Hand-over after the visit to the assembly-line builder

They need a double-acting pneumatic profile cylinder with one piston rod, to push, clamp and lift on their lines. It replaces ISO 15552 size 63 units already designed into their frames. We would make 20,000 a year.

**It must fit**
- Bore 63 mm, stroke 150 mm, and 271 mm over the two mounting faces.
- At each end, four M8 mounting threads on a 56.5 mm square, usable to 16 mm below the face, and a 45 d11 centring diameter.
- Rod thread M16x1.5, 32 mm from tip to shoulder. The shoulder stands 37 mm ahead of the front face when retracted.
- One G3/8 port at each end, both on the same side.
- Their position switches, made for size 8 T-slots, on the port side. They must read both ends of the stroke.
- No more than 75 mm square across the body.

**It must do**
- Lift 95 kg by pushing at 6 bar; the load may take no more than half the theoretical push.
- Run at up to 1,000 mm/s.
- Stop 10 kg from full speed, and 95 kg from 200 mm/s, without a hard knock. Loads change from shift to shift, and nobody will reset anything when they do.
- Work on filtered air from 0.4 to 12 bar, at -20 to 80 °C, and start moving unloaded at 0.4 bar.
- Weigh no more than 3 kg, because fitters hang it overhead with one hand.
- Come apart for new seals with hand tools.

Their own guide carries side loads. Valve, hoses (8 mm bore), throttles and switches are theirs.

We are a pneumatics maker. The volume pays for one set of dedicated tools, but there is no labour for fitting or adjusting each cylinder by hand.

The designer's answer:

**What the brief fixes**

- Push at 6 bar: 3,117 mm² × 0.6 MPa = 1,870 N. The 95 kg load weighs 932 N, just under half.
- Pull at 6 bar: the 20 mm rod leaves about 2,803 mm², so 1,682 N.
- Worst case, 12 bar: 3,740 N push and 3,364 N pull. Screws, rod and piston joint must carry this.
- Stopping: 10 kg at 1 m/s carries 5 J; 95 kg at 0.2 m/s carries 1.9 J.
- Starting at 0.4 bar: only 125 N out and 112 N in, so seal friction has to stay below that.

**1. An extruded barrel that holds both screws and switches**

A round tube with four tie rods would fit the screw square. But a 68 mm tube leaves only 3.5 mm to the side of the 75 mm square, and a size 8 slot is 5.2 mm deep, so switches would need brackets. A barrel rolled over the caps saves the screws, but can't be opened for seals.

I choose an aluminium 6063-T6 extrusion with a 2.5 mm wall, four screw channels and a flat deck. The two slots sit 15.9 mm either side of centre, where the bore curves away. About 2.9 mm of wall remains below them. At 12 bar the thin wall sees 1.2 × 31.5 / 2.5 = 15 MPa, against a yield of 170 MPa or more. Plain steel would screen the piston's magnet from the switches and weigh nearly three times as much.

**2. One screw per corner does two jobs**

With screws on a 56.5 mm square and caps 74.5 mm wide, each corner has a radius of 9 mm. There is no room for an assembly screw beside a mounting thread. So each corner has a collar screw: its shank holds the cap to the barrel, and its long head is tapped M8 for the customer.

- Pressure load: 3,740 / 4 = 935 N per screw.
- Tightening to 13 N m gives about 13 / (0.2 × 0.008) = 8.1 kN.
- The head bears on 56 mm² of casting, so 144 MPa. With the whole pressure load added it would be 161 MPa, about the tensile yield of A380, and heat adds to it. A seat held in by the metal round it bears more than that, so a hot test must show whether the torque has to come down.
- The shank enters the barrel by 18 mm, about 17 mm of it engaged thread.
- The 12 mm head sits in a 13.5 mm bore. At the mounting face that leaves 1.7 mm of casting at the corner's tip and 1.2 mm at its flanks, where a 14 mm bore would leave 1.5 mm and 1.0 mm.

**3. Two caps with one body shape**

Both caps are die-cast A380, 40 mm long, with the same outline, pockets, port, spigot and seal seat. Pockets up to 37 mm deep, parted by four ribs, keep the walls even. The front cap adds a 28 mm nose for bush and rod seal; the rear has a 4 mm centring boss.

The caps are drawn 74.5 mm wide and cast to ±0.3 mm. With up to 0.05 mm of paint a side they reach 74.9 mm at most; drawn at 75 mm, they could reach 75.4 mm.

Each cap enters the bore by a 6.5 mm spigot. Its O-ring groove starts 1.5 mm in, beyond the barrel's 1.2 mm lead-in. The 2 mm cord is squeezed into 1.5 mm.

**4. Cushions that need no setting**

A needle valve at each end would have to be reset whenever the load changes. Rubber buffers alone would have to take 5 J in a few millimetres. I let trapped air do the work over 22 mm.

An acetal sleeve, 28 mm across, enters a lip seal in the cap. Air then leaves only through four grooves in the sleeve, which narrow from about 7.4 mm² in all to about 0.6 mm². At full speed, with 6 bar still pushing, the mean cushion pressure is (1,870 + 5 / 0.022) / 2,501 mm² = 0.84 MPa.

The same seal is the check valve. On reversal it floats 1 mm off its seat, and air passes between its lugs: 0.8 mm × 89 mm = 71 mm², against 50 mm² in the hose. It also stands 2 mm proud as the end stop, so metal doesn't meet metal.

**5. Piston and rod clamped metal to metal**

The stops are 174 mm apart, which leaves a 24 mm piston for 150 mm of stroke. It carries two lip seals, a split acetal wear band and a ring magnet under the band. The band stands 0.45 mm above the aluminium rim.

The rod is stainless 420. A nut clamps the piston against a step at 45 N m, about 18.8 kN. That puts 187 MPa on the piston's face and 230 MPa in the rod's 10.2 mm thread relief. Air at 12 bar can raise them to at most 224 and 271 MPa; 6061-T6 yields at 275 MPa, the rod at about 500 MPa. At 80 °C the aluminium outgrows the steel and tightens the joint further; how far is still to be calculated. The plastic sleeves hook behind steel steps with 0.2 mm of play, so they are never in the clamped stack.

**6. Guiding and sealing the rod**

A 22 mm acetal bush in the front cap is one support and the wear band is the other. With 0.05 mm of radial clearance at each, the extended tip can move about 0.33 mm either way before bore and rod tolerances. That suits an outside guide. The bush lies between a ledge and a circlip, so it stays put if the press fit relaxes at 80 °C.

One polyurethane ring both seals and wipes. Its lips are squeezed by 0.3 mm and its web stands clear of the rod, to keep friction low.

**7. Air paths**

Each port leads through an 11 mm passage, 95 mm², into the well behind the cushion seal. At the front, the ring between seal lip and rod is 268 mm². Outside the cushioned travel, the hose stays the restriction. There are no cables, and hoses are the customer's.

**Making**

- Barrel: extruded, sawn, faced, fine-bored, tapped, anodised. Slots and screw channels come free with the section.
- Caps: die cast with draft, then turned, drilled and tapped. The nose bores are cut in one chucking, so bush, seal and collar share an axis.
- Collar screws and piston nut: cold headed, tapped, zinc plated.
- Rod: turned, flats milled, running face ground.
- Piston: turned from bar, then tumbled so that no edge cuts a seal.
- Seals: injection moulded in TPU through ring gates, with the parting line off the sealing edges.
- Bush, sleeves, wear band: injection moulded in acetal. The bush is then turned straight.
- Bought: O-rings, circlip, magnet, rod nut.

**Assembly and service**

1. Fit O-ring, magnet, wear band and lip seals to the piston.
2. Slide front sleeve, piston and rear sleeve onto the rod. Hold the rod by its flats and tighten the nut with threadlocker.
3. Press the bush into the front cap; add circlip and rod seal. Snap a cushion seal and fit an O-ring to each cap.
4. Grease the bore and insert the piston.
5. Slide the front cap over the rod on a thin sleeve that covers thread and flats (not in the model yet). Fit the rear cap, ports on the slot side.
6. Tighten eight collar screws crosswise with threadlocker. Run on the rod nut and leak-test.

For new seals, an 8 mm hexagon key opens either end.

**Check against the brief**

- Bore, stroke, 271 mm length, screw square, centring, rod thread, 37 mm shoulder position and ports: met. Soft stops may add up to about 1 mm of stroke at 12 bar, an estimate to be tested.
- Mounting threads: met; they run from 5 mm to 19.5 mm below the face.
- 75 mm square: met, at 74.9 mm at most over the painted caps.
- Switches: slots met. The magnet stays 19 mm inside the barrel's ends at both stops; switching is to be tested.
- 95 kg on half the push: met, 932 N of 1,870 N.
- 1,000 mm/s: to be tested with the customer's hose and throttles.
- Stopping both loads: to be tested. At 6 bar, lowering 95 kg asks most of the cushion: (1,682 + 932 + 1.9 / 0.022) / 2,501 mm² = 1.08 MPa on average.
- 12 bar: met for the barrel, as worked above, and for the rod, which even as a free-ended 280 mm strut buckles only near 49 kN. Not shown for the hot piston joint. The casting under the screw heads, which has little reserve, and the rod seal's bead, which carries about 530 N, need a test.
- -20 to 80 °C: to be tested. The weak spot is a start at 12 bar and 80 °C with the other side vented, where the floating cushion seal has little margin against leaving its groove. The hold of its lugs, which overlap the casting by 1.1 mm, must be worked out for hot TPU.
- Start at 0.4 bar: to be tested. I estimate that all lips together press with 70 N, so their greased friction should stay well below 112 N.
- 3 kg: met, at an estimated 2.5 to 2.7 kg.
- Hand-tool service: opening is met, refitting the front cap isn't shown. The bush leaves the fitting sleeve only 0.05 mm of wall over the flats. Fitting the rod seal last, over a thicker sleeve, has to be looked into.
- No fitting or adjusting by hand: met; the cushions have no setting.
- 20,000 a year from one set of tools: not shown; cycle times and tool life are needed first.

design.py (build123d, millimetres) builds the pieces and their assembly, and ends with product, the parts list, where each made piece names the folder of its shop programs. Its other words: bodies: what moves as one, the first standing still; joins: how the copies of a body hold; joints: a tree, each at 0 in the pose drawn; holds_by: the pair that keeps a setting, or hand, or load; flexible: thin and springy; stops: copies that meet at the end of a range; order: each copy with the way it comes from, and how far; show: about six seconds of the product at work; yearly: how many are made in a year; spec: the ratings, loads, sizes and flows of such a product; drives: what moves each axis; tools: tool points with their payload.

FILE: design.py
"""Double-acting profile cylinder to ISO 15552: bore 63, stroke 150, self-adjusting air cushions.

Every piece is built about its own z axis, with +y toward the ports. Round outlines are lists of (radius, z).
"""
import math

from build123d import *


# The standard's sizes
BORE = 63
STROKE = 150
BODY_L = 121 + STROKE  # over the cap faces
WIDTH = 74.5  # the limit is 75; the rest is for the caps' casting tolerance and paint
SCREW_SQUARE = 56.5
CENTRING_D = 44.85  # ISO 15552 centring collar, 45 d11
ROD_OUT = 37  # front face to the rod's shoulder, retracted
AXIS_HEIGHT = WIDTH / 2
SCREW_R = SCREW_SQUARE / math.sqrt(2)
LEAD = 0.5  # lead-in chamfers

# Both caps; z runs from the mounting face toward the barrel
CAP_L = 40
CAP_DRAFT = 0.75
CAP_RING_D = 70
CAP_LOBE_R = (WIDTH - SCREW_SQUARE) / 2
CAP_NECK, CAP_CREASE_R = 17, 0.8  # across a lobe's flanks, and their blend into the ring
PAD_W, PAD_FROM, PAD_R = 51, 10, 2.5
POCKET_D, HUB_D = 63.5, 46.4
ARCH_R, ARCH_RISE = 28.5, 4.7  # the upper pocket's arc is centred higher, which thins the solid shoulders
POCKET_DEPTH, POCKET_DRAFT, RING_DRAFT, POCKET_R = 37, 1.5, 1, 0.8
RIB_W, RIB_SUNK, RIB_R = 2.8, 0.5, 1.2
HEAD_BORE_D = 13.5
HEAD_BORE_DEPTH, SCREW_HOLE_D = 34, 8.5
PORT_Z, PORT_OFFSET = 27.5, -6.5
PORT_D, PORT_PITCH, PORT_DEPTH, PORT_MOUTH_D = 16.66, 1.337, 12, 17.6  # G3/8 to ISO 228
PORT_CORE_D, PORT_CORE_DEPTH, PORT_BOSS_R, PORT_BOSS_SLOPE = 15.25, 14.5, 11, 60
PASSAGE_D, PASSAGE_DEPTH = 11, 30
SPIGOT_D, SPIGOT_L = BORE - 0.1, 6.5  # its pilot land, ahead of the O-ring, is 2.4 thick
SPIGOT_END = CAP_L + SPIGOT_L
CAP_RING_BORE, CAP_RING_CORD = 60, 2  # O-ring, squeezed by a quarter
CAP_GROOVE_FROM, CAP_GROOVE_W = CAP_L + 1.5, 2.6  # wholly past the barrel's lead-in
SEAT_D, SEAT_DEPTH = 49.6, 4.5  # holds the cushion seal; its floor is the check valve's seat
LUG_H, SEAL_FLOAT = 2.3, 1  # the seal's lugs, and how far it lifts off the seat
LUG_GROOVE_D, LUG_GROOVE_W = 52.4, LUG_H + SEAL_FLOAT
SEAT_FLOOR = SPIGOT_END - SEAT_DEPTH
WELL_D, WELL_DRAFT = 34, 1.5  # the cushion sleeve dives into this well
# Shallow blind cores thin the casting's junctions. None comes nearer to the port's thread than its own boss's wall
DIMPLE_D, DIMPLE_DRAFT = 4, 3
FACE_DIMPLES = [(-17.6, 29.8, 4.5), (17.6, 29.8, 1.5)]  # x, y, depth; the barrel's end covers them
SEAT_DIMPLES = [(-11, 19, 4.5), (-1, 22, 4)]  # outside the valve's sealing band
CORNER_PIN_AT, CORNER_PIN_D, CORNER_PIN_FROM, CORNER_PIN_L = (-18.5, 23.6), 2.9, 23, 12  # deepens the upper pocket beside its rib

# Front cap
NOSE_L, NOSE_D, COLLAR_L = 28, 42.5, 15.5
GLAND_D = 31
GLAND_DEPTH, BEAD_GROOVE_D, BEAD_GROOVE_FROM, BEAD_GROOVE_W = 11, 33, 3, 3
BUSH_SEAT_D, BUSH_L = 30, 22  # H8
CLIP_GROOVE_D, CLIP_GROOVE_W, CLIP_EDGE = 31.4, 1.3, 2.1  # for a DIN 472 circlip 30 x 1.2
LEDGE_D, LEDGE_L = 26, 2.5  # the bush lies between this ledge and the circlip
GLAND_FLOOR = GLAND_DEPTH - NOSE_L
CLIP_GROOVE_FROM = GLAND_FLOOR + CLIP_EDGE
BUSH_FROM = CLIP_GROOVE_FROM + CLIP_GROOVE_W
FRONT_WELL_FLOOR = BUSH_FROM + BUSH_L + LEDGE_L

# Rear cap
REAR_COLLAR_L, REAR_DISH_D, REAR_DISH_DEPTH, REAR_WELL_FLOOR = 4, 37, 2.5, 3

# Barrel
BARREL_L = BODY_L - 2 * CAP_L
TUBE_D = 68
BARREL_LOBE_R, BARREL_NECK = 8.5, 14.5
FLUTE = [(1.7, BARREL_NECK / 2), (3.3, 5.8), (6.6, 6.8)]  # beside each flank: along and across the lobe, from its screw
DECK_W, DECK_Y = 43, 37
SLOT_PITCH, SLOT_MOUTH = 31.8, 5.2  # size 8 T-slots for proximity switches
SLOT_W, SLOT_LIP, SLOT_DEPTH = 6.5, 1.2, 5.2
PROFILE_R = 0.5
CHANNEL_THREAD_L = 22
BORE_LEAD_L, BORE_LEAD = 1.2, 0.6  # the mouth is wider than the O-rings and the piston's lips

# Collar screw, tightened to 13 N m; z = 0 under the head
SCREW_D, SCREW_PITCH, SCREW_CORE_D = 8, 1.25, 6.8  # M8 outside, and inside for the ISO 15552 mountings
HEAD_D = 12
HEAD_L, SHANK_L = HEAD_BORE_DEPTH - 0.5, 24
SOCKET_AF = 8.1  # twelve points, for an 8 mm hexagon key to ISO 2936; sized as the socket of ISO 4762
SOCKET_DEPTH, MOUNT_THREAD_L, MOUNT_HOLE_L = 4.5, 19, 22

# Piston; z = 0 at its middle
BUFFER = 2  # a cushion seal stands this far proud of its cap
PISTON_D, PISTON_L = BORE - 1, BARREL_L - STROKE - 2 * (SPIGOT_L + BUFFER)
PISTON_HOLE_D = 13
CUP_GROOVE_D, CUP_GROOVE_W, CUP_GROOVE_FROM, CUP_L, CUP_HEEL = 55, 4.4, 6.1, 4, 1.2
BAND_D, BAND_T, BAND_W, BAND_GAP = BORE - 0.1, 1.5, 9, 2
BAND_SEAT_D = BAND_D - 2 * BAND_T
MAGNET_D, MAGNET_BORE, MAGNET_W = 59.8, 49, 3  # under the band's middle third, so that the rest lies on metal
GROOVE_PLAY = 0.2  # beside band and magnet
PISTON_RING_CORD, PISTON_GROOVE_D, PISTON_GROOVE_W = 1.5, 15.3, 2.1

# Cushion sleeve; z = 0 on the piston
CUSHION_L = 22  # sealed travel
LIP_BELOW_BUFFER = 1.5
SLEEVE_D, SLEEVE_BORE, SLEEVE_DRAFT = 28, 20.2, 0.5
SLEEVE_TAPER_L, SLEEVE_TIP_D = 3.5, 25
SLEEVE_L = LIP_BELOW_BUFFER + CUSHION_L + SLEEVE_TAPER_L
STEP_D, STEP_L = 18, 2.5  # on rod and piston nut: holds the sleeve's inner lip
SLEEVE_LIP = STEP_L - 0.2  # thinner than the step, so that the nut clamps metal alone
VENTS, VENT_W, VENT_DEPTH, VENT_SQUARE_FROM, VEE_DEPTH = 4, 2.4, 1, 11, 0.45

LIP_SQUEEZE, CUSHION_SQUEEZE = 0.3, 0.4  # the seals are drawn free, this far into their mating faces
LIP_T, LIP_TIP_L, LIP_TIP_BEVEL = 0.7, 0.4, 0.2  # a lip runs on past its sealing edge, to where the mould parts
HEEL_GAP = 0.5  # between a seal's body and what slides past it
ROD_WEB_FROM, ROD_WEB_TO, WIPER_T = 3, 7, 1

BUFFER_D, BUFFER_BORE, CUSHION_BASE = 48, 34, 2.5
HEEL_BEVEL = 1  # widens the bore toward the seat
BUFFER_NOTCHES, NOTCH_W, NOTCH_DEPTH = 4, 3, 2
LUGS, LUG_W, LUG_D = 8, 8, LUG_GROOVE_D - 0.6  # 70 mm2 stay open between them, against a hose's 50

# Rod; z = 0 at the shoulder behind the outer thread, +z toward the piston
ROD_D = 19.96  # 20 f8; X20Cr13, bought quenched and tempered
ROD_THREAD_D, ROD_PITCH, ROD_THREAD_L = 16, 1.5, 32  # M16x1.5 to ISO 15552
ROD_RELIEF_D, ROD_RELIEF_L = 13.7, 3
FLATS_AF, FLATS_L = 17, 6.5
ROD_LEAD_L, ROD_LEAD = 1.5, 0.6
PISTON_X = BODY_L - SPIGOT_END - BUFFER - PISTON_L / 2  # retracted
ROD_L = ROD_OUT + PISTON_X - PISTON_L / 2  # from the shoulder to the piston
PISTON_SEAT_D = PISTON_HOLE_D - 0.04
TAIL_D, TAIL_PITCH, TAIL_L, TAIL_RELIEF_D, TAIL_RELIEF_L = 12, 1.25, 19, 10.2, 3  # M12x1.25

# Nuts and bush
NUT_AF, NUT_H, NUT_X = 24, 8, -58  # ISO 4035 jam nut, run on loose: it locks what the user screws onto the rod
PISTON_NUT_AF, PISTON_NUT_HEX_L, PISTON_NUT_THREAD_L = 17, 7, 19
PISTON_NUT_L, PISTON_NUT_CORE_D, PISTON_NUT_HOLLOW_D = SLEEVE_L + PISTON_NUT_HEX_L, 10.8, 13
BUSH_D, BUSH_BORE = BUSH_SEAT_D + 0.1, 20.15  # the press closes the bore to 20.06
BUSH_WALL, BUSH_RIBS, BUSH_RIB_W, BUSH_DRAFT = 2.4, 12, 1.8, 0.55
GREASE_GROOVES, GREASE_GROOVE_D = 3, 1.6
CLIP_T, CLIP_B, CLIP_LUG, CLIP_HOLE_D, CLIP_GAP = 1.2, 3, 4.8, 2, 5.5  # DIN 472

ABOVE, BELOW = (Align.CENTER, Align.CENTER, Align.MIN), (Align.CENTER, Align.CENTER, Align.MAX)


def tan(degrees):
    return math.tan(math.radians(degrees))


def half_section(outline):
    """The face to revolve about z."""
    with BuildSketch(Plane.XZ) as section:
        with BuildLine():
            Polyline(*outline, close=True)
        make_face()
    return section.sketch


def groove(inner_d, outer_d, z, width):
    return half_section([(inner_d / 2, z), (outer_d / 2, z), (outer_d / 2, z + width), (inner_d / 2, z + width)])


def lobe(radius, neck):
    """One corner lobe along +x: round about its screw, between two straight flanks."""
    crease = SCREW_R + math.sqrt(radius ** 2 - (neck / 2) ** 2)
    with BuildSketch() as outline:
        with BuildLine():
            Polyline((crease, neck / 2), (0, neck / 2), (0, -neck / 2), (crease, -neck / 2))
            ThreePointArc((crease, -neck / 2), (SCREW_R + radius, 0), (crease, neck / 2))
        make_face()
    return outline.sketch


def cap_outline():
    """A cap's outline at the barrel, where the die parts."""
    corner = lobe(CAP_LOBE_R, CAP_NECK)
    with BuildSketch() as outline:
        Circle(CAP_RING_D / 2)
        with PolarLocations(0, 4, 45):
            add(corner)
        with Locations((0, WIDTH / 2)):
            Rectangle(SCREW_SQUARE, 2 * CAP_LOBE_R - 4, align=(Align.CENTER, Align.MAX))
        fillet([v for v in outline.vertices() if abs(math.hypot(v.X, v.Y) - CAP_RING_D / 2) < 0.01 and min(abs(v.X), abs(v.Y)) > 1], CAP_CREASE_R)
    return outline.sketch


def is_sharp(solid, edge):
    normals = [face.normal_at(edge @ 0.5) for face in solid.faces() if any(edge.is_same(own) for own in face.edges())]
    return len(normals) == 2 and normals[0].get_angle(normals[1]) > 5


def port_boss():
    """Fills the upper pocket round the port, and joins the nearer rib."""
    top, side = PORT_Z - PORT_BOSS_R, PORT_OFFSET + PORT_BOSS_R
    knee = PORT_OFFSET - PORT_BOSS_R * tan(PORT_BOSS_SLOPE / 2)
    with BuildPart() as boss:
        with BuildSketch(Plane.XZ) as section:
            Polygon((knee, top), (side, top), (side + (CAP_L - top) * tan(POCKET_DRAFT), CAP_L), (knee - (CAP_L - top) / tan(PORT_BOSS_SLOPE), CAP_L), align=None)
            fillet(section.vertices().group_by(Axis.Y)[0], PORT_BOSS_R - 1)
        extrude(amount=-WIDTH / 2)
        split(bisect_by=Plane((0, 0, 0), z_dir=(1, 1, 0)))
    return boss.part


def cap_pockets(upper):
    """The room round the hub, parted by four ribs: the upper pocket, or the other three."""
    radius, rise = (ARCH_R, ARCH_RISE) if upper else (POCKET_D / 2, 0)
    lean = POCKET_DEPTH * tan(POCKET_DRAFT)
    with BuildPart() as room:
        with Locations(Location((0, rise, -1), (0, 0, -90))):
            Cone(radius, radius - POCKET_DEPTH * tan(RING_DRAFT), POCKET_DEPTH + 1, align=ABOVE)
        revolve(to_axis([(HUB_D / 2, -1), (HUB_D / 2 + lean, POCKET_DEPTH)]), Axis.Z, mode=Mode.SUBTRACT)
        for diagonal in (45, -45):
            with BuildSketch(Plane.XZ.rotated((0, 0, diagonal))) as rib:
                Polygon((-RIB_W / 2, RIB_SUNK), (RIB_W / 2, RIB_SUNK), (RIB_W / 2 + lean, POCKET_DEPTH), (-RIB_W / 2 - lean, POCKET_DEPTH), align=None)
                fillet(rib.vertices().group_by(Axis.Y)[0], RIB_R)
            extrude(amount=POCKET_D, both=True, mode=Mode.SUBTRACT)
        add(port_boss(), mode=Mode.SUBTRACT)
        with Locations(Location((0, 0, -1), (0, 0, 45))):
            Box(WIDTH, WIDTH, WIDTH, align=Align.MIN, mode=Mode.INTERSECT if upper else Mode.SUBTRACT)
        inner = [edge for edge in room.edges() if edge.bounding_box().min.Z > 0 and abs(abs((edge @ 0.5).X) - (edge @ 0.5).Y) > 0.01]
        fillet([edge for edge in inner if is_sharp(room.part, edge)], POCKET_R)
    return room.part


def cap_block(stock=0):
    """The drafted body of a cap with its level pad and its pockets; stock lengthens it at the mounting face."""
    with BuildPart() as block:
        parting = Plane.XY.offset(CAP_L)
        extrude(parting * cap_outline(), -CAP_L - stock)
        draft(block.faces().filter_by(Plane.XY, reverse=True), parting, -CAP_DRAFT)
        with BuildSketch(Plane.XZ.offset(-WIDTH / 2)) as pad:
            with Locations((0, PAD_FROM)):
                Rectangle(PAD_W, CAP_L - PAD_FROM, align=(Align.CENTER, Align.MIN))
            fillet(pad.vertices().group_by(Axis.Y)[0], PAD_R)
        extrude(amount=2)
        for upper in (False, True):
            add(cap_pockets(upper), mode=Mode.SUBTRACT)
        with Locations((*CORNER_PIN_AT, CORNER_PIN_FROM)):
            Cone(CORNER_PIN_D / 2, CORNER_PIN_D / 2 - CORNER_PIN_L * tan(POCKET_DRAFT), CORNER_PIN_L, align=ABOVE, mode=Mode.SUBTRACT)
    return block.part


def dimples():
    """Cored from the barrel's side; each pin reaches 1 above its face."""
    with BuildPart() as pins:
        for places, face in ((FACE_DIMPLES, CAP_L), (SEAT_DIMPLES, SEAT_FLOOR)):
            for x, y, depth in places:
                with Locations((x, y, face + 1)):
                    Cone(DIMPLE_D / 2 - depth * tan(DIMPLE_DRAFT), DIMPLE_D / 2 + tan(DIMPLE_DRAFT), depth + 1, align=BELOW)
                fillet(pins.edges(Select.LAST).group_by(Axis.Z)[0], POCKET_R)
    return pins.part


def well_outline(floor):
    floor_r = WELL_D / 2 - (SEAT_FLOOR - floor) * tan(WELL_DRAFT)
    return [(0, floor), (floor_r - 1, floor), (floor_r, floor + 1), (WELL_D / 2, SEAT_FLOOR), (0, SEAT_FLOOR)]


SPIGOT_OUTLINE = [(SPIGOT_D / 2 - 0.3, SPIGOT_END), (SPIGOT_D / 2, SPIGOT_END - 0.3), (SPIGOT_D / 2, CAP_L)]
SEAT_OUTLINE = [(SEAT_D / 2 + 0.3, SPIGOT_END), (SEAT_D / 2, SPIGOT_END - LEAD), (SEAT_D / 2, SEAT_FLOOR), (WELL_D / 2 + 0.3, SEAT_FLOOR), (WELL_D / 2 - 0.3, SEAT_FLOOR - 0.6)]
NOSE_OUTLINE = [(NOSE_D / 2 - LEAD, -NOSE_L), (NOSE_D / 2, -NOSE_L + LEAD), (NOSE_D / 2, -COLLAR_L - 1), (CENTRING_D / 2, -COLLAR_L), (CENTRING_D / 2, 0)]
GLAND_OUTLINE = [(GLAND_D / 2 + 0.3, -NOSE_L), (GLAND_D / 2, -NOSE_L + LEAD), (GLAND_D / 2, GLAND_FLOOR - LEAD), (BUSH_SEAT_D / 2, GLAND_FLOOR),
                 (BUSH_SEAT_D / 2, BUSH_FROM + BUSH_L), (LEDGE_D / 2, BUSH_FROM + BUSH_L), (LEDGE_D / 2, FRONT_WELL_FLOOR)]
REAR_COLLAR_OUTLINE = [(CENTRING_D / 2 - LEAD, -REAR_COLLAR_L), (CENTRING_D / 2, -REAR_COLLAR_L + LEAD), (CENTRING_D / 2, 0)]
REAR_DISH_OUTLINE = [(REAR_DISH_D / 2, -REAR_COLLAR_L), (REAR_DISH_D / 2 - 0.3, REAR_DISH_DEPTH - REAR_COLLAR_L - 1),
                     (REAR_DISH_D / 2 - 1.3, REAR_DISH_DEPTH - REAR_COLLAR_L)]
PORT_PLANE = Plane((PORT_OFFSET, WIDTH / 2, PORT_Z), x_dir=(1, 0, 0), z_dir=(0, 1, 0))


def to_axis(outline):
    """Closes an outline along the z axis."""
    return half_section([(0, outline[0][1]), *outline, (0, outline[-1][1])])


def plain_cap(well_floor):
    """What both caps share: spigot, cushion seat and well, screw holes and port."""
    with BuildPart() as cap:
        add(cap_block())
        revolve(to_axis(SPIGOT_OUTLINE), Axis.Z)
        add(dimples(), mode=Mode.SUBTRACT)
        revolve(groove(CAP_RING_BORE, BORE, CAP_GROOVE_FROM, CAP_GROOVE_W), Axis.Z, mode=Mode.SUBTRACT)
        revolve(half_section(well_outline(well_floor)), Axis.Z, mode=Mode.SUBTRACT)
        revolve(to_axis(SEAT_OUTLINE), Axis.Z, mode=Mode.SUBTRACT)
        revolve(groove(BUFFER_D, LUG_GROOVE_D, SEAT_FLOOR, LUG_GROOVE_W), Axis.Z, mode=Mode.SUBTRACT)
        with Locations(Plane.YX), GridLocations(SCREW_SQUARE, SCREW_SQUARE, 2, 2):
            CounterBoreHole(SCREW_HOLE_D / 2, HEAD_BORE_D / 2, HEAD_BORE_DEPTH, CAP_L)
        with Locations(PORT_PLANE):
            CounterSinkHole(PORT_D / 2, PORT_MOUTH_D / 2, PORT_DEPTH, 90)
            Hole(PORT_CORE_D / 2, PORT_CORE_DEPTH)
            Hole(PASSAGE_D / 2, PASSAGE_DEPTH)
    return cap.part


def make_front_cap():
    with BuildPart() as cap:
        add(plain_cap(FRONT_WELL_FLOOR))
        revolve(to_axis(NOSE_OUTLINE), Axis.Z)
        revolve(to_axis(GLAND_OUTLINE), Axis.Z, mode=Mode.SUBTRACT)
        revolve(groove(BUSH_SEAT_D, BEAD_GROOVE_D, BEAD_GROOVE_FROM - NOSE_L, BEAD_GROOVE_W), Axis.Z, mode=Mode.SUBTRACT)
        revolve(groove(LEDGE_D, CLIP_GROOVE_D, CLIP_GROOVE_FROM, CLIP_GROOVE_W), Axis.Z, mode=Mode.SUBTRACT)
    return cap.part


def make_rear_cap():
    with BuildPart() as cap:
        add(plain_cap(REAR_WELL_FLOOR))
        revolve(to_axis(REAR_COLLAR_OUTLINE), Axis.Z)
        revolve(to_axis(REAR_DISH_OUTLINE), Axis.Z, mode=Mode.SUBTRACT)
    return cap.part


def barrel_outline():
    """The extruded section's outside: tube, four fluted lobes and the deck with two sensor slots."""
    with BuildSketch() as corner:
        add(lobe(BARREL_LOBE_R, BARREL_NECK))
        for side in (1, -1):
            flute = [(SCREW_R + along, side * across) for along, across in [*FLUTE, (FLUTE[0][0], BARREL_LOBE_R)]]
            Polygon(*flute[::side], align=None, mode=Mode.SUBTRACT)
    with BuildSketch() as shoulder:  # toward the deck an upper lobe is fully round
        with Locations((SCREW_SQUARE / 2, SCREW_SQUARE / 2)):
            Circle(BARREL_LOBE_R)
        Polygon((0, 0), (WIDTH, WIDTH), (0, WIDTH), align=None, mode=Mode.INTERSECT)
        mirror(about=Plane.YZ)
    with BuildSketch() as outline:
        Circle(TUBE_D / 2)
        with PolarLocations(0, 4, 45):
            add(corner.sketch)
        add(shoulder.sketch)
        Rectangle(DECK_W, DECK_Y, align=(Align.CENTER, Align.MIN))
        with Locations((0, DECK_Y)), GridLocations(SLOT_PITCH, 0, 2, 1):
            Rectangle(SLOT_MOUTH, SLOT_DEPTH, align=(Align.CENTER, Align.MAX), mode=Mode.SUBTRACT)
            with Locations((0, -SLOT_LIP)):
                Rectangle(SLOT_W, SLOT_DEPTH - SLOT_LIP, align=(Align.CENTER, Align.MAX), mode=Mode.SUBTRACT)
        fillet([v for v in outline.vertices() if abs(v.X) < DECK_W / 2 + 0.1 and abs(v.Y - DECK_Y + SLOT_LIP) > 0.1 or abs(v.Y) < SCREW_SQUARE / 2 - BARREL_LOBE_R], PROFILE_R)
    return outline.sketch


def make_barrel():
    with BuildPart() as barrel:
        extrude(barrel_outline(), BARREL_L)
        revolve(to_axis([(BORE / 2 + BORE_LEAD, 0), (BORE / 2, BORE_LEAD_L), (BORE / 2, BARREL_L - BORE_LEAD_L), (BORE / 2 + BORE_LEAD, BARREL_L)]), Axis.Z, mode=Mode.SUBTRACT)
        with Locations(Plane.YX, Plane.XY.offset(BARREL_L)), GridLocations(SCREW_SQUARE, SCREW_SQUARE, 2, 2):
            Hole(SCREW_CORE_D / 2, BARREL_L)
            CounterSinkHole(SCREW_D / 2, SCREW_D / 2 + LEAD, CHANNEL_THREAD_L, 90)
    return barrel.part


def socket_outline():
    with BuildSketch() as socket:
        for turn in (0, 30):
            RegularPolygon(SOCKET_AF / 2, 6, major_radius=False, rotation=turn)
    return socket.sketch


def make_collar_screw():
    with BuildPart() as screw:
        Cylinder(HEAD_D / 2, HEAD_L, align=ABOVE)
        fillet(screw.edges().filter_by(GeomType.CIRCLE).sort_by(Axis.Z)[-1], LEAD)
        Cylinder(SCREW_D / 2, SHANK_L, align=BELOW)
        chamfer(screw.edges().filter_by(GeomType.CIRCLE).sort_by(Axis.Z)[0], 0.8)
        extrude(Plane.XY.offset(HEAD_L) * socket_outline(), -SOCKET_DEPTH, mode=Mode.SUBTRACT)
        with Locations((0, 0, HEAD_L)):
            Hole(SCREW_D / 2, MOUNT_THREAD_L)
            Hole(SCREW_CORE_D / 2, MOUNT_HOLE_L)
    return screw.part


TAIL_FROM = ROD_L + PISTON_L - 1  # the seat ends inside the piston, so that the nut bears on the piston alone
TAIL_END = ROD_L + PISTON_L + TAIL_L
ROD_FRONT_OUTLINE = [(ROD_THREAD_D / 2 - 1.2, -ROD_THREAD_L), (ROD_THREAD_D / 2, 1.2 - ROD_THREAD_L), (ROD_THREAD_D / 2, -ROD_RELIEF_L - 1.2),
                     (ROD_RELIEF_D / 2, -ROD_RELIEF_L), (ROD_RELIEF_D / 2, 0), (ROD_D / 2 - ROD_LEAD, 0), (ROD_D / 2, ROD_LEAD_L)]
ROD_REAR_OUTLINE = [(ROD_D / 2, ROD_L - STEP_L), (STEP_D / 2, ROD_L - STEP_L), (STEP_D / 2, ROD_L), (PISTON_SEAT_D / 2, ROD_L),
                    (PISTON_SEAT_D / 2, TAIL_FROM - ROD_LEAD_L), (PISTON_SEAT_D / 2 - ROD_LEAD, TAIL_FROM), (TAIL_RELIEF_D / 2, TAIL_FROM),
                    (TAIL_RELIEF_D / 2, TAIL_FROM + TAIL_RELIEF_L), (TAIL_D / 2, TAIL_FROM + TAIL_RELIEF_L + 1), (TAIL_D / 2, TAIL_END - 1), (TAIL_D / 2 - 1, TAIL_END)]


def make_piston_rod():
    with BuildPart() as rod:
        revolve(to_axis(ROD_FRONT_OUTLINE + ROD_REAR_OUTLINE), Axis.Z)
        with GridLocations(FLATS_AF + ROD_D, 0, 2, 1):
            Box(ROD_D, ROD_D, FLATS_L, align=ABOVE, mode=Mode.SUBTRACT)
    return rod.part


def make_piston():
    with BuildPart() as piston:
        Cylinder(PISTON_D / 2, PISTON_L)
        Hole(PISTON_HOLE_D / 2)
        chamfer(piston.edges().filter_by(GeomType.CIRCLE), LEAD)
        for z in (CUP_GROOVE_FROM, -CUP_GROOVE_FROM - CUP_GROOVE_W):
            revolve(groove(CUP_GROOVE_D, BORE, z, CUP_GROOVE_W), Axis.Z, mode=Mode.SUBTRACT)
        for root_d, width in ((BAND_SEAT_D, BAND_W + GROOVE_PLAY), (MAGNET_BORE, MAGNET_W + GROOVE_PLAY)):
            revolve(groove(root_d, BORE, -width / 2, width), Axis.Z, mode=Mode.SUBTRACT)
        Cylinder(PISTON_GROOVE_D / 2, PISTON_GROOVE_W, mode=Mode.SUBTRACT)
    return piston.part


def make_piston_nut():
    """Tightened to 45 N m, it clamps the piston metal to metal, and carries the rear sleeve."""
    with BuildPart() as nut:
        revolve(to_axis([(STEP_D / 2, 0), (STEP_D / 2, STEP_L), (ROD_D / 2, STEP_L), (ROD_D / 2, SLEEVE_L)]), Axis.Z)
        with BuildSketch(Plane.XY.offset(SLEEVE_L)):
            RegularPolygon(PISTON_NUT_AF / 2, 6, major_radius=False)
        extrude(amount=PISTON_NUT_HEX_L)
        with Locations(Plane.YX):
            CounterSinkHole(TAIL_D / 2, TAIL_D / 2 + LEAD, PISTON_NUT_L, 90)
        with Locations((0, 0, PISTON_NUT_L)):
            Hole(PISTON_NUT_HOLLOW_D / 2, PISTON_NUT_L - PISTON_NUT_THREAD_L)
    return nut.part


def make_cushion_sleeve():
    full = SLEEVE_L - SLEEVE_TAPER_L
    radius = lambda z: SLEEVE_D / 2 - z * tan(SLEEVE_DRAFT)
    with BuildPart() as vent:  # square and deep at the tip, a fine vee at the piston
        for z, depth, width in ((VENT_SQUARE_FROM, VENT_DEPTH / 3, VENT_W * 0.6), (SLEEVE_L, VENT_DEPTH, VENT_W)):
            with BuildSketch(Plane.XY.offset(z)), Locations((radius(z) - depth, 0)):
                Rectangle(2 * VENT_DEPTH, width, align=(Align.MIN, Align.CENTER))
        loft()
        for z, depth in ((0, VEE_DEPTH), (SLEEVE_L, VENT_DEPTH * 0.9)):
            with BuildSketch(Plane.XY.offset(z)), Locations((radius(z) - depth, 0)):
                Polygon((0, 0), (VENT_DEPTH, -0.7), (VENT_DEPTH, 0.7), align=None)
        loft()
    with BuildPart() as sleeve:
        revolve(half_section([(STEP_D / 2 + 0.2, 0), (radius(0), 0), (radius(full), full), (SLEEVE_TIP_D / 2, SLEEVE_L),
                              (SLEEVE_BORE / 2 + (SLEEVE_L - SLEEVE_LIP) * tan(SLEEVE_DRAFT), SLEEVE_L), (SLEEVE_BORE / 2, SLEEVE_LIP), (STEP_D / 2 + 0.2, SLEEVE_LIP)]), Axis.Z)
        with PolarLocations(0, VENTS, 45):
            add(vent.part, mode=Mode.SUBTRACT)
    return sleeve.part


def make_cushion_seal():
    """Lip seal, check valve and buffer; z = 0 on its seat. The entering sleeve and the trapped air shut it.
    On reversal it follows the piston off the seat, and the air passes under it and between its lugs to the whole piston face.
    A strong flow also cones the ring and lifts the lip; the bevel keeps the heel off the sleeve, so that this second way stays open."""
    top, lip, bore = SEAT_DEPTH + BUFFER, SLEEVE_D / 2 - CUSHION_SQUEEZE, SLEEVE_D / 2 + HEEL_GAP
    edge = top - LIP_BELOW_BUFFER
    with BuildPart() as seal:
        revolve(half_section([(bore + HEEL_BEVEL, 0), (BUFFER_D / 2, 0), (BUFFER_D / 2, LUG_H), (BUFFER_D / 2 - 0.2, top), (BUFFER_BORE / 2, top),
                              (BUFFER_BORE / 2 - 0.5, CUSHION_BASE), (bore + LIP_T + 0.1, CUSHION_BASE),
                              (lip + LIP_T, edge + LIP_TIP_L), (lip + LIP_TIP_BEVEL, edge + LIP_TIP_L), (lip, edge), (bore, CUSHION_BASE - 0.2)]), Axis.Z)
        with BuildSketch():
            with PolarLocations(BUFFER_D / 2, LUGS):
                Rectangle(LUG_GROOVE_D - BUFFER_D, LUG_W)
            Circle(LUG_D / 2, mode=Mode.INTERSECT)
        extrude(amount=LUG_H)
        with Locations((0, 0, top)), PolarLocations((BUFFER_D + BUFFER_BORE) / 4, BUFFER_NOTCHES):  # they let the air across while the piston lies on it
            Box((BUFFER_D - BUFFER_BORE) / 2 + 2, NOTCH_W, NOTCH_DEPTH, align=BELOW, mode=Mode.SUBTRACT)
    return seal.part


def make_piston_seal():
    """A U-cup: heel on z = 0, lips toward its chamber."""
    root, bore, edge = CUP_GROOVE_D / 2, BORE / 2, CUP_L - LIP_TIP_L
    inner, outer = root - LIP_SQUEEZE, bore + LIP_SQUEEZE
    with BuildPart() as seal:
        revolve(half_section([(root + 0.15, 0), (bore - HEEL_GAP, 0), (outer, edge), (outer - LIP_TIP_BEVEL, CUP_L), (outer - LIP_T, CUP_L), (bore - 1, CUP_HEEL),
                              (root + 0.8, CUP_HEEL), (inner + LIP_T, CUP_L), (inner + LIP_TIP_BEVEL, CUP_L), (inner, edge)]), Axis.Z)
    return seal.part


def make_rod_seal():
    """z = 0 flush with the nose: wiper outside, U-cup inside, and a bead that snaps into the gland. Only the lips are squeezed; the web stands clear of the rod."""
    web, gland, bead = ROD_D / 2 + HEEL_GAP, GLAND_D / 2, BEAD_GROOVE_D / 2 - 0.1
    inner, outer, end = ROD_D / 2 - LIP_SQUEEZE, gland + LIP_SQUEEZE, GLAND_DEPTH - LEAD
    edge = end - LIP_TIP_L
    with BuildPart() as seal:
        revolve(half_section([(gland - 1.8, 0), (gland, 0), (gland, BEAD_GROOVE_FROM), (bead, BEAD_GROOVE_FROM), (bead, BEAD_GROOVE_FROM + 1),
                              (gland, BEAD_GROOVE_FROM + BEAD_GROOVE_W), (gland, ROD_WEB_TO), (outer, edge), (gland, end), (gland - 0.6, end), (gland - 1.3, ROD_WEB_TO),
                              (web + 0.9, ROD_WEB_TO), (inner + LIP_T, end), (inner + LIP_TIP_BEVEL, end), (inner, edge), (web, ROD_WEB_TO),
                              (web, ROD_WEB_FROM), (inner, 0), (inner + WIPER_T, 0), (web + 1.1, ROD_WEB_FROM), (gland - 2.5, ROD_WEB_FROM)]), Axis.Z)
    return seal.part


BUSH_OUTLINE = [(BUSH_D / 2 - LEAD, BUSH_L), (BUSH_D / 2, BUSH_L - 2 * LEAD), (BUSH_D / 2, 0)]
BUSH_BORE_OUTLINE = [(BUSH_BORE / 2 + LEAD, BUSH_L), (BUSH_BORE / 2, BUSH_L - 2 * LEAD), (BUSH_BORE / 2, 0)]


def ribbed_bush(outline, bore_outline):
    """A flanged tube with ribs and grease grooves, between two round outlines."""
    bore, outer, lean = BUSH_BORE / 2, BUSH_D / 2 + 1, BUSH_L * tan(BUSH_DRAFT)
    start = min(z for _, z in outline)
    with BuildPart() as rib:
        with BuildSketch(Plane.YZ.offset(bore + 1)):
            Trapezoid(BUSH_RIB_W, BUSH_L, 90 - BUSH_DRAFT, align=(Align.CENTER, Align.MIN))
        extrude(amount=outer)
    with BuildPart() as bush:
        revolve(to_axis([(outer, start), (outer, BUSH_WALL), (bore + BUSH_WALL + lean, BUSH_WALL), (bore + BUSH_WALL, BUSH_L)]), Axis.Z)
        with PolarLocations(0, BUSH_RIBS, 15):
            add(rib.part)
        revolve(to_axis(outline), Axis.Z, mode=Mode.INTERSECT)
        revolve(to_axis(bore_outline), Axis.Z, mode=Mode.SUBTRACT)
        with Locations((0, 0, start)), PolarLocations(bore - 0.3, GREASE_GROOVES, 105):
            Cone(GREASE_GROOVE_D / 2 + start * tan(BUSH_DRAFT), GREASE_GROOVE_D / 2 + lean, BUSH_L - start, align=ABOVE, mode=Mode.SUBTRACT)
    return bush.part


def make_rod_bush():
    """z = 0 at the circlip. Bore and outside are straight; flange and ribs grip the seat; the grooves hold grease and let the air reach the seal."""
    return ribbed_bush(BUSH_OUTLINE, BUSH_BORE_OUTLINE)


def make_circlip():
    """As sprung into its groove, with the gap at -y."""
    outer = CLIP_GROOVE_D / 2
    reach, across = outer - CLIP_LUG + CLIP_HOLE_D, CLIP_GAP / 2 + CLIP_HOLE_D
    turn = math.asin(across / reach)
    with BuildPart() as clip:
        with BuildSketch() as flat:
            Circle(outer + CLIP_B)
            with Locations((0, -0.2 * CLIP_B)):
                Circle(outer - 0.8 * CLIP_B, mode=Mode.SUBTRACT)
            with Locations(Rot(0, 0, math.degrees(turn))), Locations((-CLIP_GAP / 4, -outer)):
                Rectangle(2 * CLIP_HOLE_D + CLIP_GAP / 2, 2 * CLIP_LUG)
            mirror(about=Plane.YZ)
            Circle(outer, mode=Mode.INTERSECT)
            Rectangle(CLIP_GAP, 2 * outer, align=(Align.CENTER, Align.MAX), mode=Mode.SUBTRACT)
            fillet(flat.vertices(), 0.2 * CLIP_B)
            with Locations(*[(side * across, -reach * math.cos(turn)) for side in (-1, 1)]):
                Circle(CLIP_HOLE_D / 2, mode=Mode.SUBTRACT)
        extrude(amount=CLIP_T)
    return clip.part


def make_wear_band():
    """Flat inside and out, so that it bears over its whole width."""
    with BuildPart() as band:
        Cylinder(BAND_D / 2, BAND_W)
        Hole(BAND_SEAT_D / 2)
        with Locations((0, BAND_D / 2)):
            Box(BAND_GAP, BAND_W, BAND_W, mode=Mode.SUBTRACT)
    return band.part


def make_magnet():
    with BuildPart() as magnet:
        Cylinder(MAGNET_D / 2, MAGNET_W)
        Hole(MAGNET_BORE / 2)
        with Locations((0, -MAGNET_D / 2)):  # a bendable strip, closed to a ring
            Box(0.5, 2 * (MAGNET_D - MAGNET_BORE), MAGNET_W, mode=Mode.SUBTRACT)
    return magnet.part


def make_o_ring(bore, cord):
    with BuildPart() as ring:
        Torus((bore + cord) / 2, cord / 2)
    return ring.part


def make_rod_nut():
    corner_r = NUT_AF / math.sqrt(3)
    bevel = (corner_r - NUT_AF / 2) * tan(30)
    with BuildPart() as nut:
        with BuildSketch():
            RegularPolygon(NUT_AF / 2, 6, major_radius=False)
        extrude(amount=NUT_H)
        revolve(half_section([(ROD_THREAD_D / 2, 0), (NUT_AF / 2 - 0.1, 0), (corner_r + 0.1, bevel), (corner_r + 0.1, NUT_H - bevel),
                              (NUT_AF / 2 - 0.1, NUT_H), (ROD_THREAD_D / 2, NUT_H)]), Axis.Z, mode=Mode.INTERSECT)
    return nut.part


def on_axis(x, way=1):
    """A place on the cylinder's axis: the piece's z runs toward the rear (1) or the front (-1), its y up."""
    return Location((x, 0, AXIS_HEIGHT), (90, 90 * way, 0))


FRONT, REAR = on_axis(0), on_axis(BODY_L, -1)
CORNERS = [(x * SCREW_SQUARE / 2, y * SCREW_SQUARE / 2) for y in (1, -1) for x in (1, -1)]

if __name__ == "__main__":
    screw, sleeve, cushion_seal, piston_seal = make_collar_screw(), make_cushion_sleeve(), make_cushion_seal(), make_piston_seal()
    cap_ring = make_o_ring(CAP_RING_BORE, CAP_RING_CORD)
    assembly = Compound(children=[
        on_axis(CAP_L) * make_barrel(),  # Barrel-1
        FRONT * make_front_cap(),  # Front cap-1
        REAR * make_rear_cap(),  # Rear cap-1
        *[end * Location((x, y, HEAD_BORE_DEPTH), (180, 0, 0)) * screw for end in (FRONT, REAR) for x, y in CORNERS],  # Collar screw
        *[end * Location((0, 0, CAP_GROOVE_FROM + CAP_GROOVE_W / 2)) * cap_ring for end in (FRONT, REAR)],  # Cap O-ring
        *[end * Location((0, 0, SEAT_FLOOR)) * cushion_seal for end in (FRONT, REAR)],  # Cushion seal
        on_axis(BUSH_FROM) * make_rod_bush(),  # Rod bush-1
        on_axis(BUSH_FROM - CLIP_T) * make_circlip(),  # Bush circlip-1
        on_axis(-NOSE_L) * make_rod_seal(),  # Rod seal-1
        on_axis(-ROD_OUT) * make_piston_rod(),  # Piston rod-1
        on_axis(NUT_X) * Location((0, 0, 0), (0, 0, 30)) * make_rod_nut(),  # Rod nut-1
        on_axis(PISTON_X) * make_piston(),  # Piston-1
        on_axis(PISTON_X) * make_o_ring(PISTON_HOLE_D, PISTON_RING_CORD),  # Piston O-ring-1
        on_axis(PISTON_X) * make_magnet(),  # Magnet-1
        on_axis(PISTON_X) * make_wear_band(),  # Wear band-1
        *[on_axis(PISTON_X + way * CUP_GROOVE_FROM, way) * piston_seal for way in (-1, 1)],  # Piston seal
        *[on_axis(PISTON_X + way * PISTON_L / 2, way) * sleeve for way in (-1, 1)],  # Cushion sleeve
        on_axis(PISTON_X + PISTON_L / 2) * make_piston_nut(),  # Piston nut-1
    ])


def thread(male, d, pitch, z0, z1, x=0, y=0):
    return {"male": male, "d": d, "pitch": pitch, "from": [x, y, z0], "to": [x, y, z1]}


WORKING_BAR, HIGHEST_BAR = 6, 12
PUSH_PER_BAR = math.pi / 4 * BORE ** 2 / 10  # newtons; the rod side gives nine tenths of this
PORT_THREAD = {"male": False, "d": PORT_D, "pitch": PORT_PITCH, "from": [PORT_OFFSET, WIDTH / 2, PORT_Z], "to": [PORT_OFFSET, WIDTH / 2 - PORT_DEPTH, PORT_Z]}
FROM_FRONT, FROM_REAR = [-1, 0, 0], [1, 0, 0]
ROD_TIP = [-ROD_OUT - ROD_THREAD_L, 0, AXIS_HEIGHT]

product = {
    "name": "Pneumatic profile cylinder, ISO 15552, 63 x 150",
    "yearly": 20000,
    "pieces": {
        "Barrel": {"folder": "barrel", "material": "aluminium 6063-T6", "finish": "anodised aluminium",
                   "threads": [thread(False, SCREW_D, SCREW_PITCH, z0, z1, x, y) for x, y in CORNERS for z0, z1 in ((0, CHANNEL_THREAD_L), (BARREL_L, BARREL_L - CHANNEL_THREAD_L))]},
        "Front cap": {"folder": "front_cap", "material": "aluminium A380", "finish": "silver paint", "threads": [PORT_THREAD]},
        "Rear cap": {"folder": "rear_cap", "material": "aluminium A380", "finish": "silver paint", "threads": [PORT_THREAD]},
        "Collar screw": {"folder": "collar_screw", "material": "bolt steel 23MnB4", "finish": "zinc steel",
                         "threads": [thread(True, SCREW_D, SCREW_PITCH, -SHANK_L, -2), thread(False, SCREW_D, SCREW_PITCH, HEAD_L - SOCKET_DEPTH, HEAD_L - MOUNT_THREAD_L)]},
        "Cap O-ring": {"bought": f"ORING {CAP_RING_BORE}x{CAP_RING_CORD}", "material": "rubber NBR"},
        "Cushion seal": {"folder": "cushion_seal", "material": "TPU", "finish": "#1b8fd0 plastic"},
        "Rod bush": {"folder": "rod_bush", "material": "acetal (POM)", "finish": "white plastic"},
        "Bush circlip": {"bought": f"bore circlip DIN 472 {BUSH_SEAT_D} x {CLIP_T}, groove {CLIP_GROOVE_D} x {CLIP_GROOVE_W}", "material": "spring steel", "finish": "blackened spring steel", "grams": 2},
        "Rod seal": {"folder": "rod_seal", "material": "TPU", "finish": "#1b8fd0 plastic"},
        "Piston rod": {"folder": "piston_rod", "material": "stainless steel 420", "finish": "stainless steel",
                       "threads": [thread(True, ROD_THREAD_D, ROD_PITCH, -ROD_THREAD_L, -ROD_RELIEF_L), thread(True, TAIL_D, TAIL_PITCH, TAIL_END, TAIL_FROM + TAIL_RELIEF_L)]},
        "Rod nut": {"bought": f"ISO4035 M{ROD_THREAD_D}x{ROD_PITCH}", "finish": "zinc steel"},
        "Piston": {"folder": "piston", "material": "aluminium 6061-T6", "finish": "aluminium"},
        "Piston O-ring": {"bought": f"ORING {PISTON_HOLE_D}x{PISTON_RING_CORD}", "material": "rubber NBR"},
        "Magnet": {"bought": f"flexible magnet ring {MAGNET_D} x {MAGNET_BORE} x {MAGNET_W}, ferrite bonded in nitrile rubber, split", "material": "rubber NBR", "finish": "dark grey plastic", "grams": 10},
        "Wear band": {"folder": "wear_band", "material": "acetal (POM)", "finish": "white plastic", "flexible": True},
        "Piston seal": {"folder": "piston_seal", "material": "TPU", "finish": "#1b8fd0 plastic"},
        "Cushion sleeve": {"folder": "cushion_sleeve", "material": "acetal (POM)", "finish": "white plastic"},
        "Piston nut": {"folder": "piston_nut", "material": "cold-heading steel C10C", "finish": "zinc steel", "threads": [thread(False, TAIL_D, TAIL_PITCH, 0, PISTON_NUT_THREAD_L)]},
    },
    "bodies": {
        "housing": ["Barrel-1", "Front cap-1", "Rear cap-1"],
        "rod": ["Piston rod-1", "Rod nut-1", "Piston-1", "Piston O-ring-1", "Magnet-1", "Wear band-1", "Piston seal-1", "Piston seal-2",
                "Cushion sleeve-1", "Cushion sleeve-2", "Piston nut-1"],
    },
    "joins": [["Rod bush-1", "Front cap-1", "press"], ["Bush circlip-1", "Front cap-1", "snap"], ["Rod seal-1", "Front cap-1", "snap"],
              ["Cushion seal-1", "Front cap-1", "snap"], ["Cushion seal-2", "Rear cap-1", "snap"],
              ["Piston nut-1", "Piston rod-1", "glue"], *[[f"Collar screw-{n}", "Barrel-1", "glue"] for n in range(1, 9)]],
    # Air drives the slide. Nothing keys the rod: a hand turns it all round, against the friction of its seals.
    "joints": [{"name": "stroke", "type": "turn-slide", "on": "housing", "moves": "rod", "at": [0, 0, AXIS_HEIGHT], "axis": [-1, 0, 0], "range": [0, STROKE],
                "holds_by": ["Rod seal-1", "Piston rod-1"]}],
    "stops": [{"joint": "stroke.slide", "at": 0, "between": ["Piston-1", "Cushion seal-2"]}, {"joint": "stroke.slide", "at": STROKE, "between": ["Piston-1", "Cushion seal-1"]}],
    # Supply: air at 0.4 to 12 bar from an outside 5/2 valve. The rear port extends the rod, the front port retracts it. Nothing electric is fitted.
    "drives": [{"joint": "stroke.slide", "by": ["Barrel-1", "Piston-1"], "rated": round(WORKING_BAR * PUSH_PER_BAR), "peak": int(HIGHEST_BAR * PUSH_PER_BAR), "speed": 1000, "brake": False}],
    "tools": [{"on": "Piston rod-1", "at": ROD_TIP, "payload_kg": 95}],  # lifted along the axis, with half the push of 6 bar; an outside guide takes side loads
    "order": [
        {"group": "piston", "steps": [
            {"put": ["Piston-1"]},
            {"put": ["Piston O-ring-1"], "from": FROM_FRONT, "travel": 20},
            {"put": ["Magnet-1"], "from": [0, 0, 1], "travel": 70},
            {"put": ["Wear band-1"], "from": FROM_FRONT, "travel": 25},
            {"put": ["Piston seal-1"], "from": FROM_FRONT, "travel": 15},
            {"put": ["Piston seal-2"], "from": FROM_REAR, "travel": 15}]},
        {"group": "rod", "steps": [
            {"put": ["Piston rod-1"]},
            {"put": ["Cushion sleeve-1"], "from": FROM_REAR, "travel": 75},
            {"put": ["@piston"], "from": FROM_REAR, "travel": 48},
            {"put": ["Cushion sleeve-2"], "from": FROM_REAR, "travel": 25},
            {"put": ["Piston nut-1"], "from": FROM_REAR, "travel": 35}]},
        {"group": "front end", "steps": [
            {"put": ["Front cap-1"]},
            {"put": ["Rod bush-1"], "from": FROM_FRONT, "travel": 40},
            {"put": ["Bush circlip-1"], "from": FROM_FRONT, "travel": 18},
            {"put": ["Rod seal-1"], "from": FROM_FRONT, "travel": 15},
            {"put": ["Cushion seal-1"], "from": FROM_REAR, "travel": 12},
            {"put": ["Cap O-ring-1"], "from": FROM_REAR, "travel": 15}]},
        {"group": "rear end", "steps": [
            {"put": ["Rear cap-1"]},
            {"put": ["Cushion seal-2"], "from": FROM_FRONT, "travel": 12},
            {"put": ["Cap O-ring-2"], "from": FROM_FRONT, "travel": 15}]},
        {"put": ["Barrel-1"]},
        {"put": ["@rod"], "from": FROM_REAR, "travel": 305},
        {"put": ["@front end"], "from": FROM_FRONT, "travel": 130},  # greased, over a thin fitting sleeve that covers thread and flats
        {"put": ["@rear end"], "from": FROM_REAR, "travel": 45},
        {"put": [f"Collar screw-{n}" for n in range(1, 5)], "from": FROM_FRONT, "travel": 62},
        {"put": [f"Collar screw-{n}" for n in range(5, 9)], "from": FROM_REAR, "travel": 62},
        {"put": ["Rod nut-1"], "from": FROM_FRONT, "travel": 22},
    ],
    "show": [{"move": {"stroke.slide": STROKE - CUSHION_L}, "seconds": 1.2}, {"move": {"stroke.slide": STROKE}, "seconds": 0.8}, {"move": {"stroke.slide": STROKE}, "seconds": 0.6},
             {"move": {"stroke.slide": CUSHION_L}, "seconds": 1.2}, {"move": {"stroke.slide": 0}, "seconds": 0.8},
             {"move": {"stroke.slide": STROKE}, "seconds": 0.8}, {"move": {"stroke.slide": 0}, "seconds": 0.8}],
    "spec": {"size": [ROD_THREAD_L + ROD_OUT + BODY_L + REAR_COLLAR_L, WIDTH, WIDTH], "grams": 2670,
             "mates": [[cap, face] for cap in ("Front cap-1", "Rear cap-1") for face in ("G3/8", f"holes {SCREW_SQUARE}")] + [["Piston rod-1", "M16x1.5"]],
             "work": [{"drive": "stroke.slide", "by": "fluid", "out": "stroke.slide", "travel": STROKE, "newtons": 1300, "rated": round(WORKING_BAR * PUSH_PER_BAR)}],
             "loads": [{"in": "Barrel-1", "bar": HIGHEST_BAR}, {"on": "Piston rod-1", "newtons": int(HIGHEST_BAR * PUSH_PER_BAR), "way": FROM_REAR, "at": ROD_TIP}],
             # The front passage ends as a ring round the rod, 3.6 wide and 268 mm2: five times a hose's 8 mm bore
             "flows": [{"of": "air", "bar": HIGHEST_BAR, "in": list((end * PORT_PLANE.location * Pos(0, 0, -2)).position),
                        "out": list((end * Pos(0, BORE / 2 - 4, SPIGOT_END + 10)).position), "open": {"stroke.slide": STROKE / 2}, "bore": 8} for end in (FRONT, REAR)]},
}
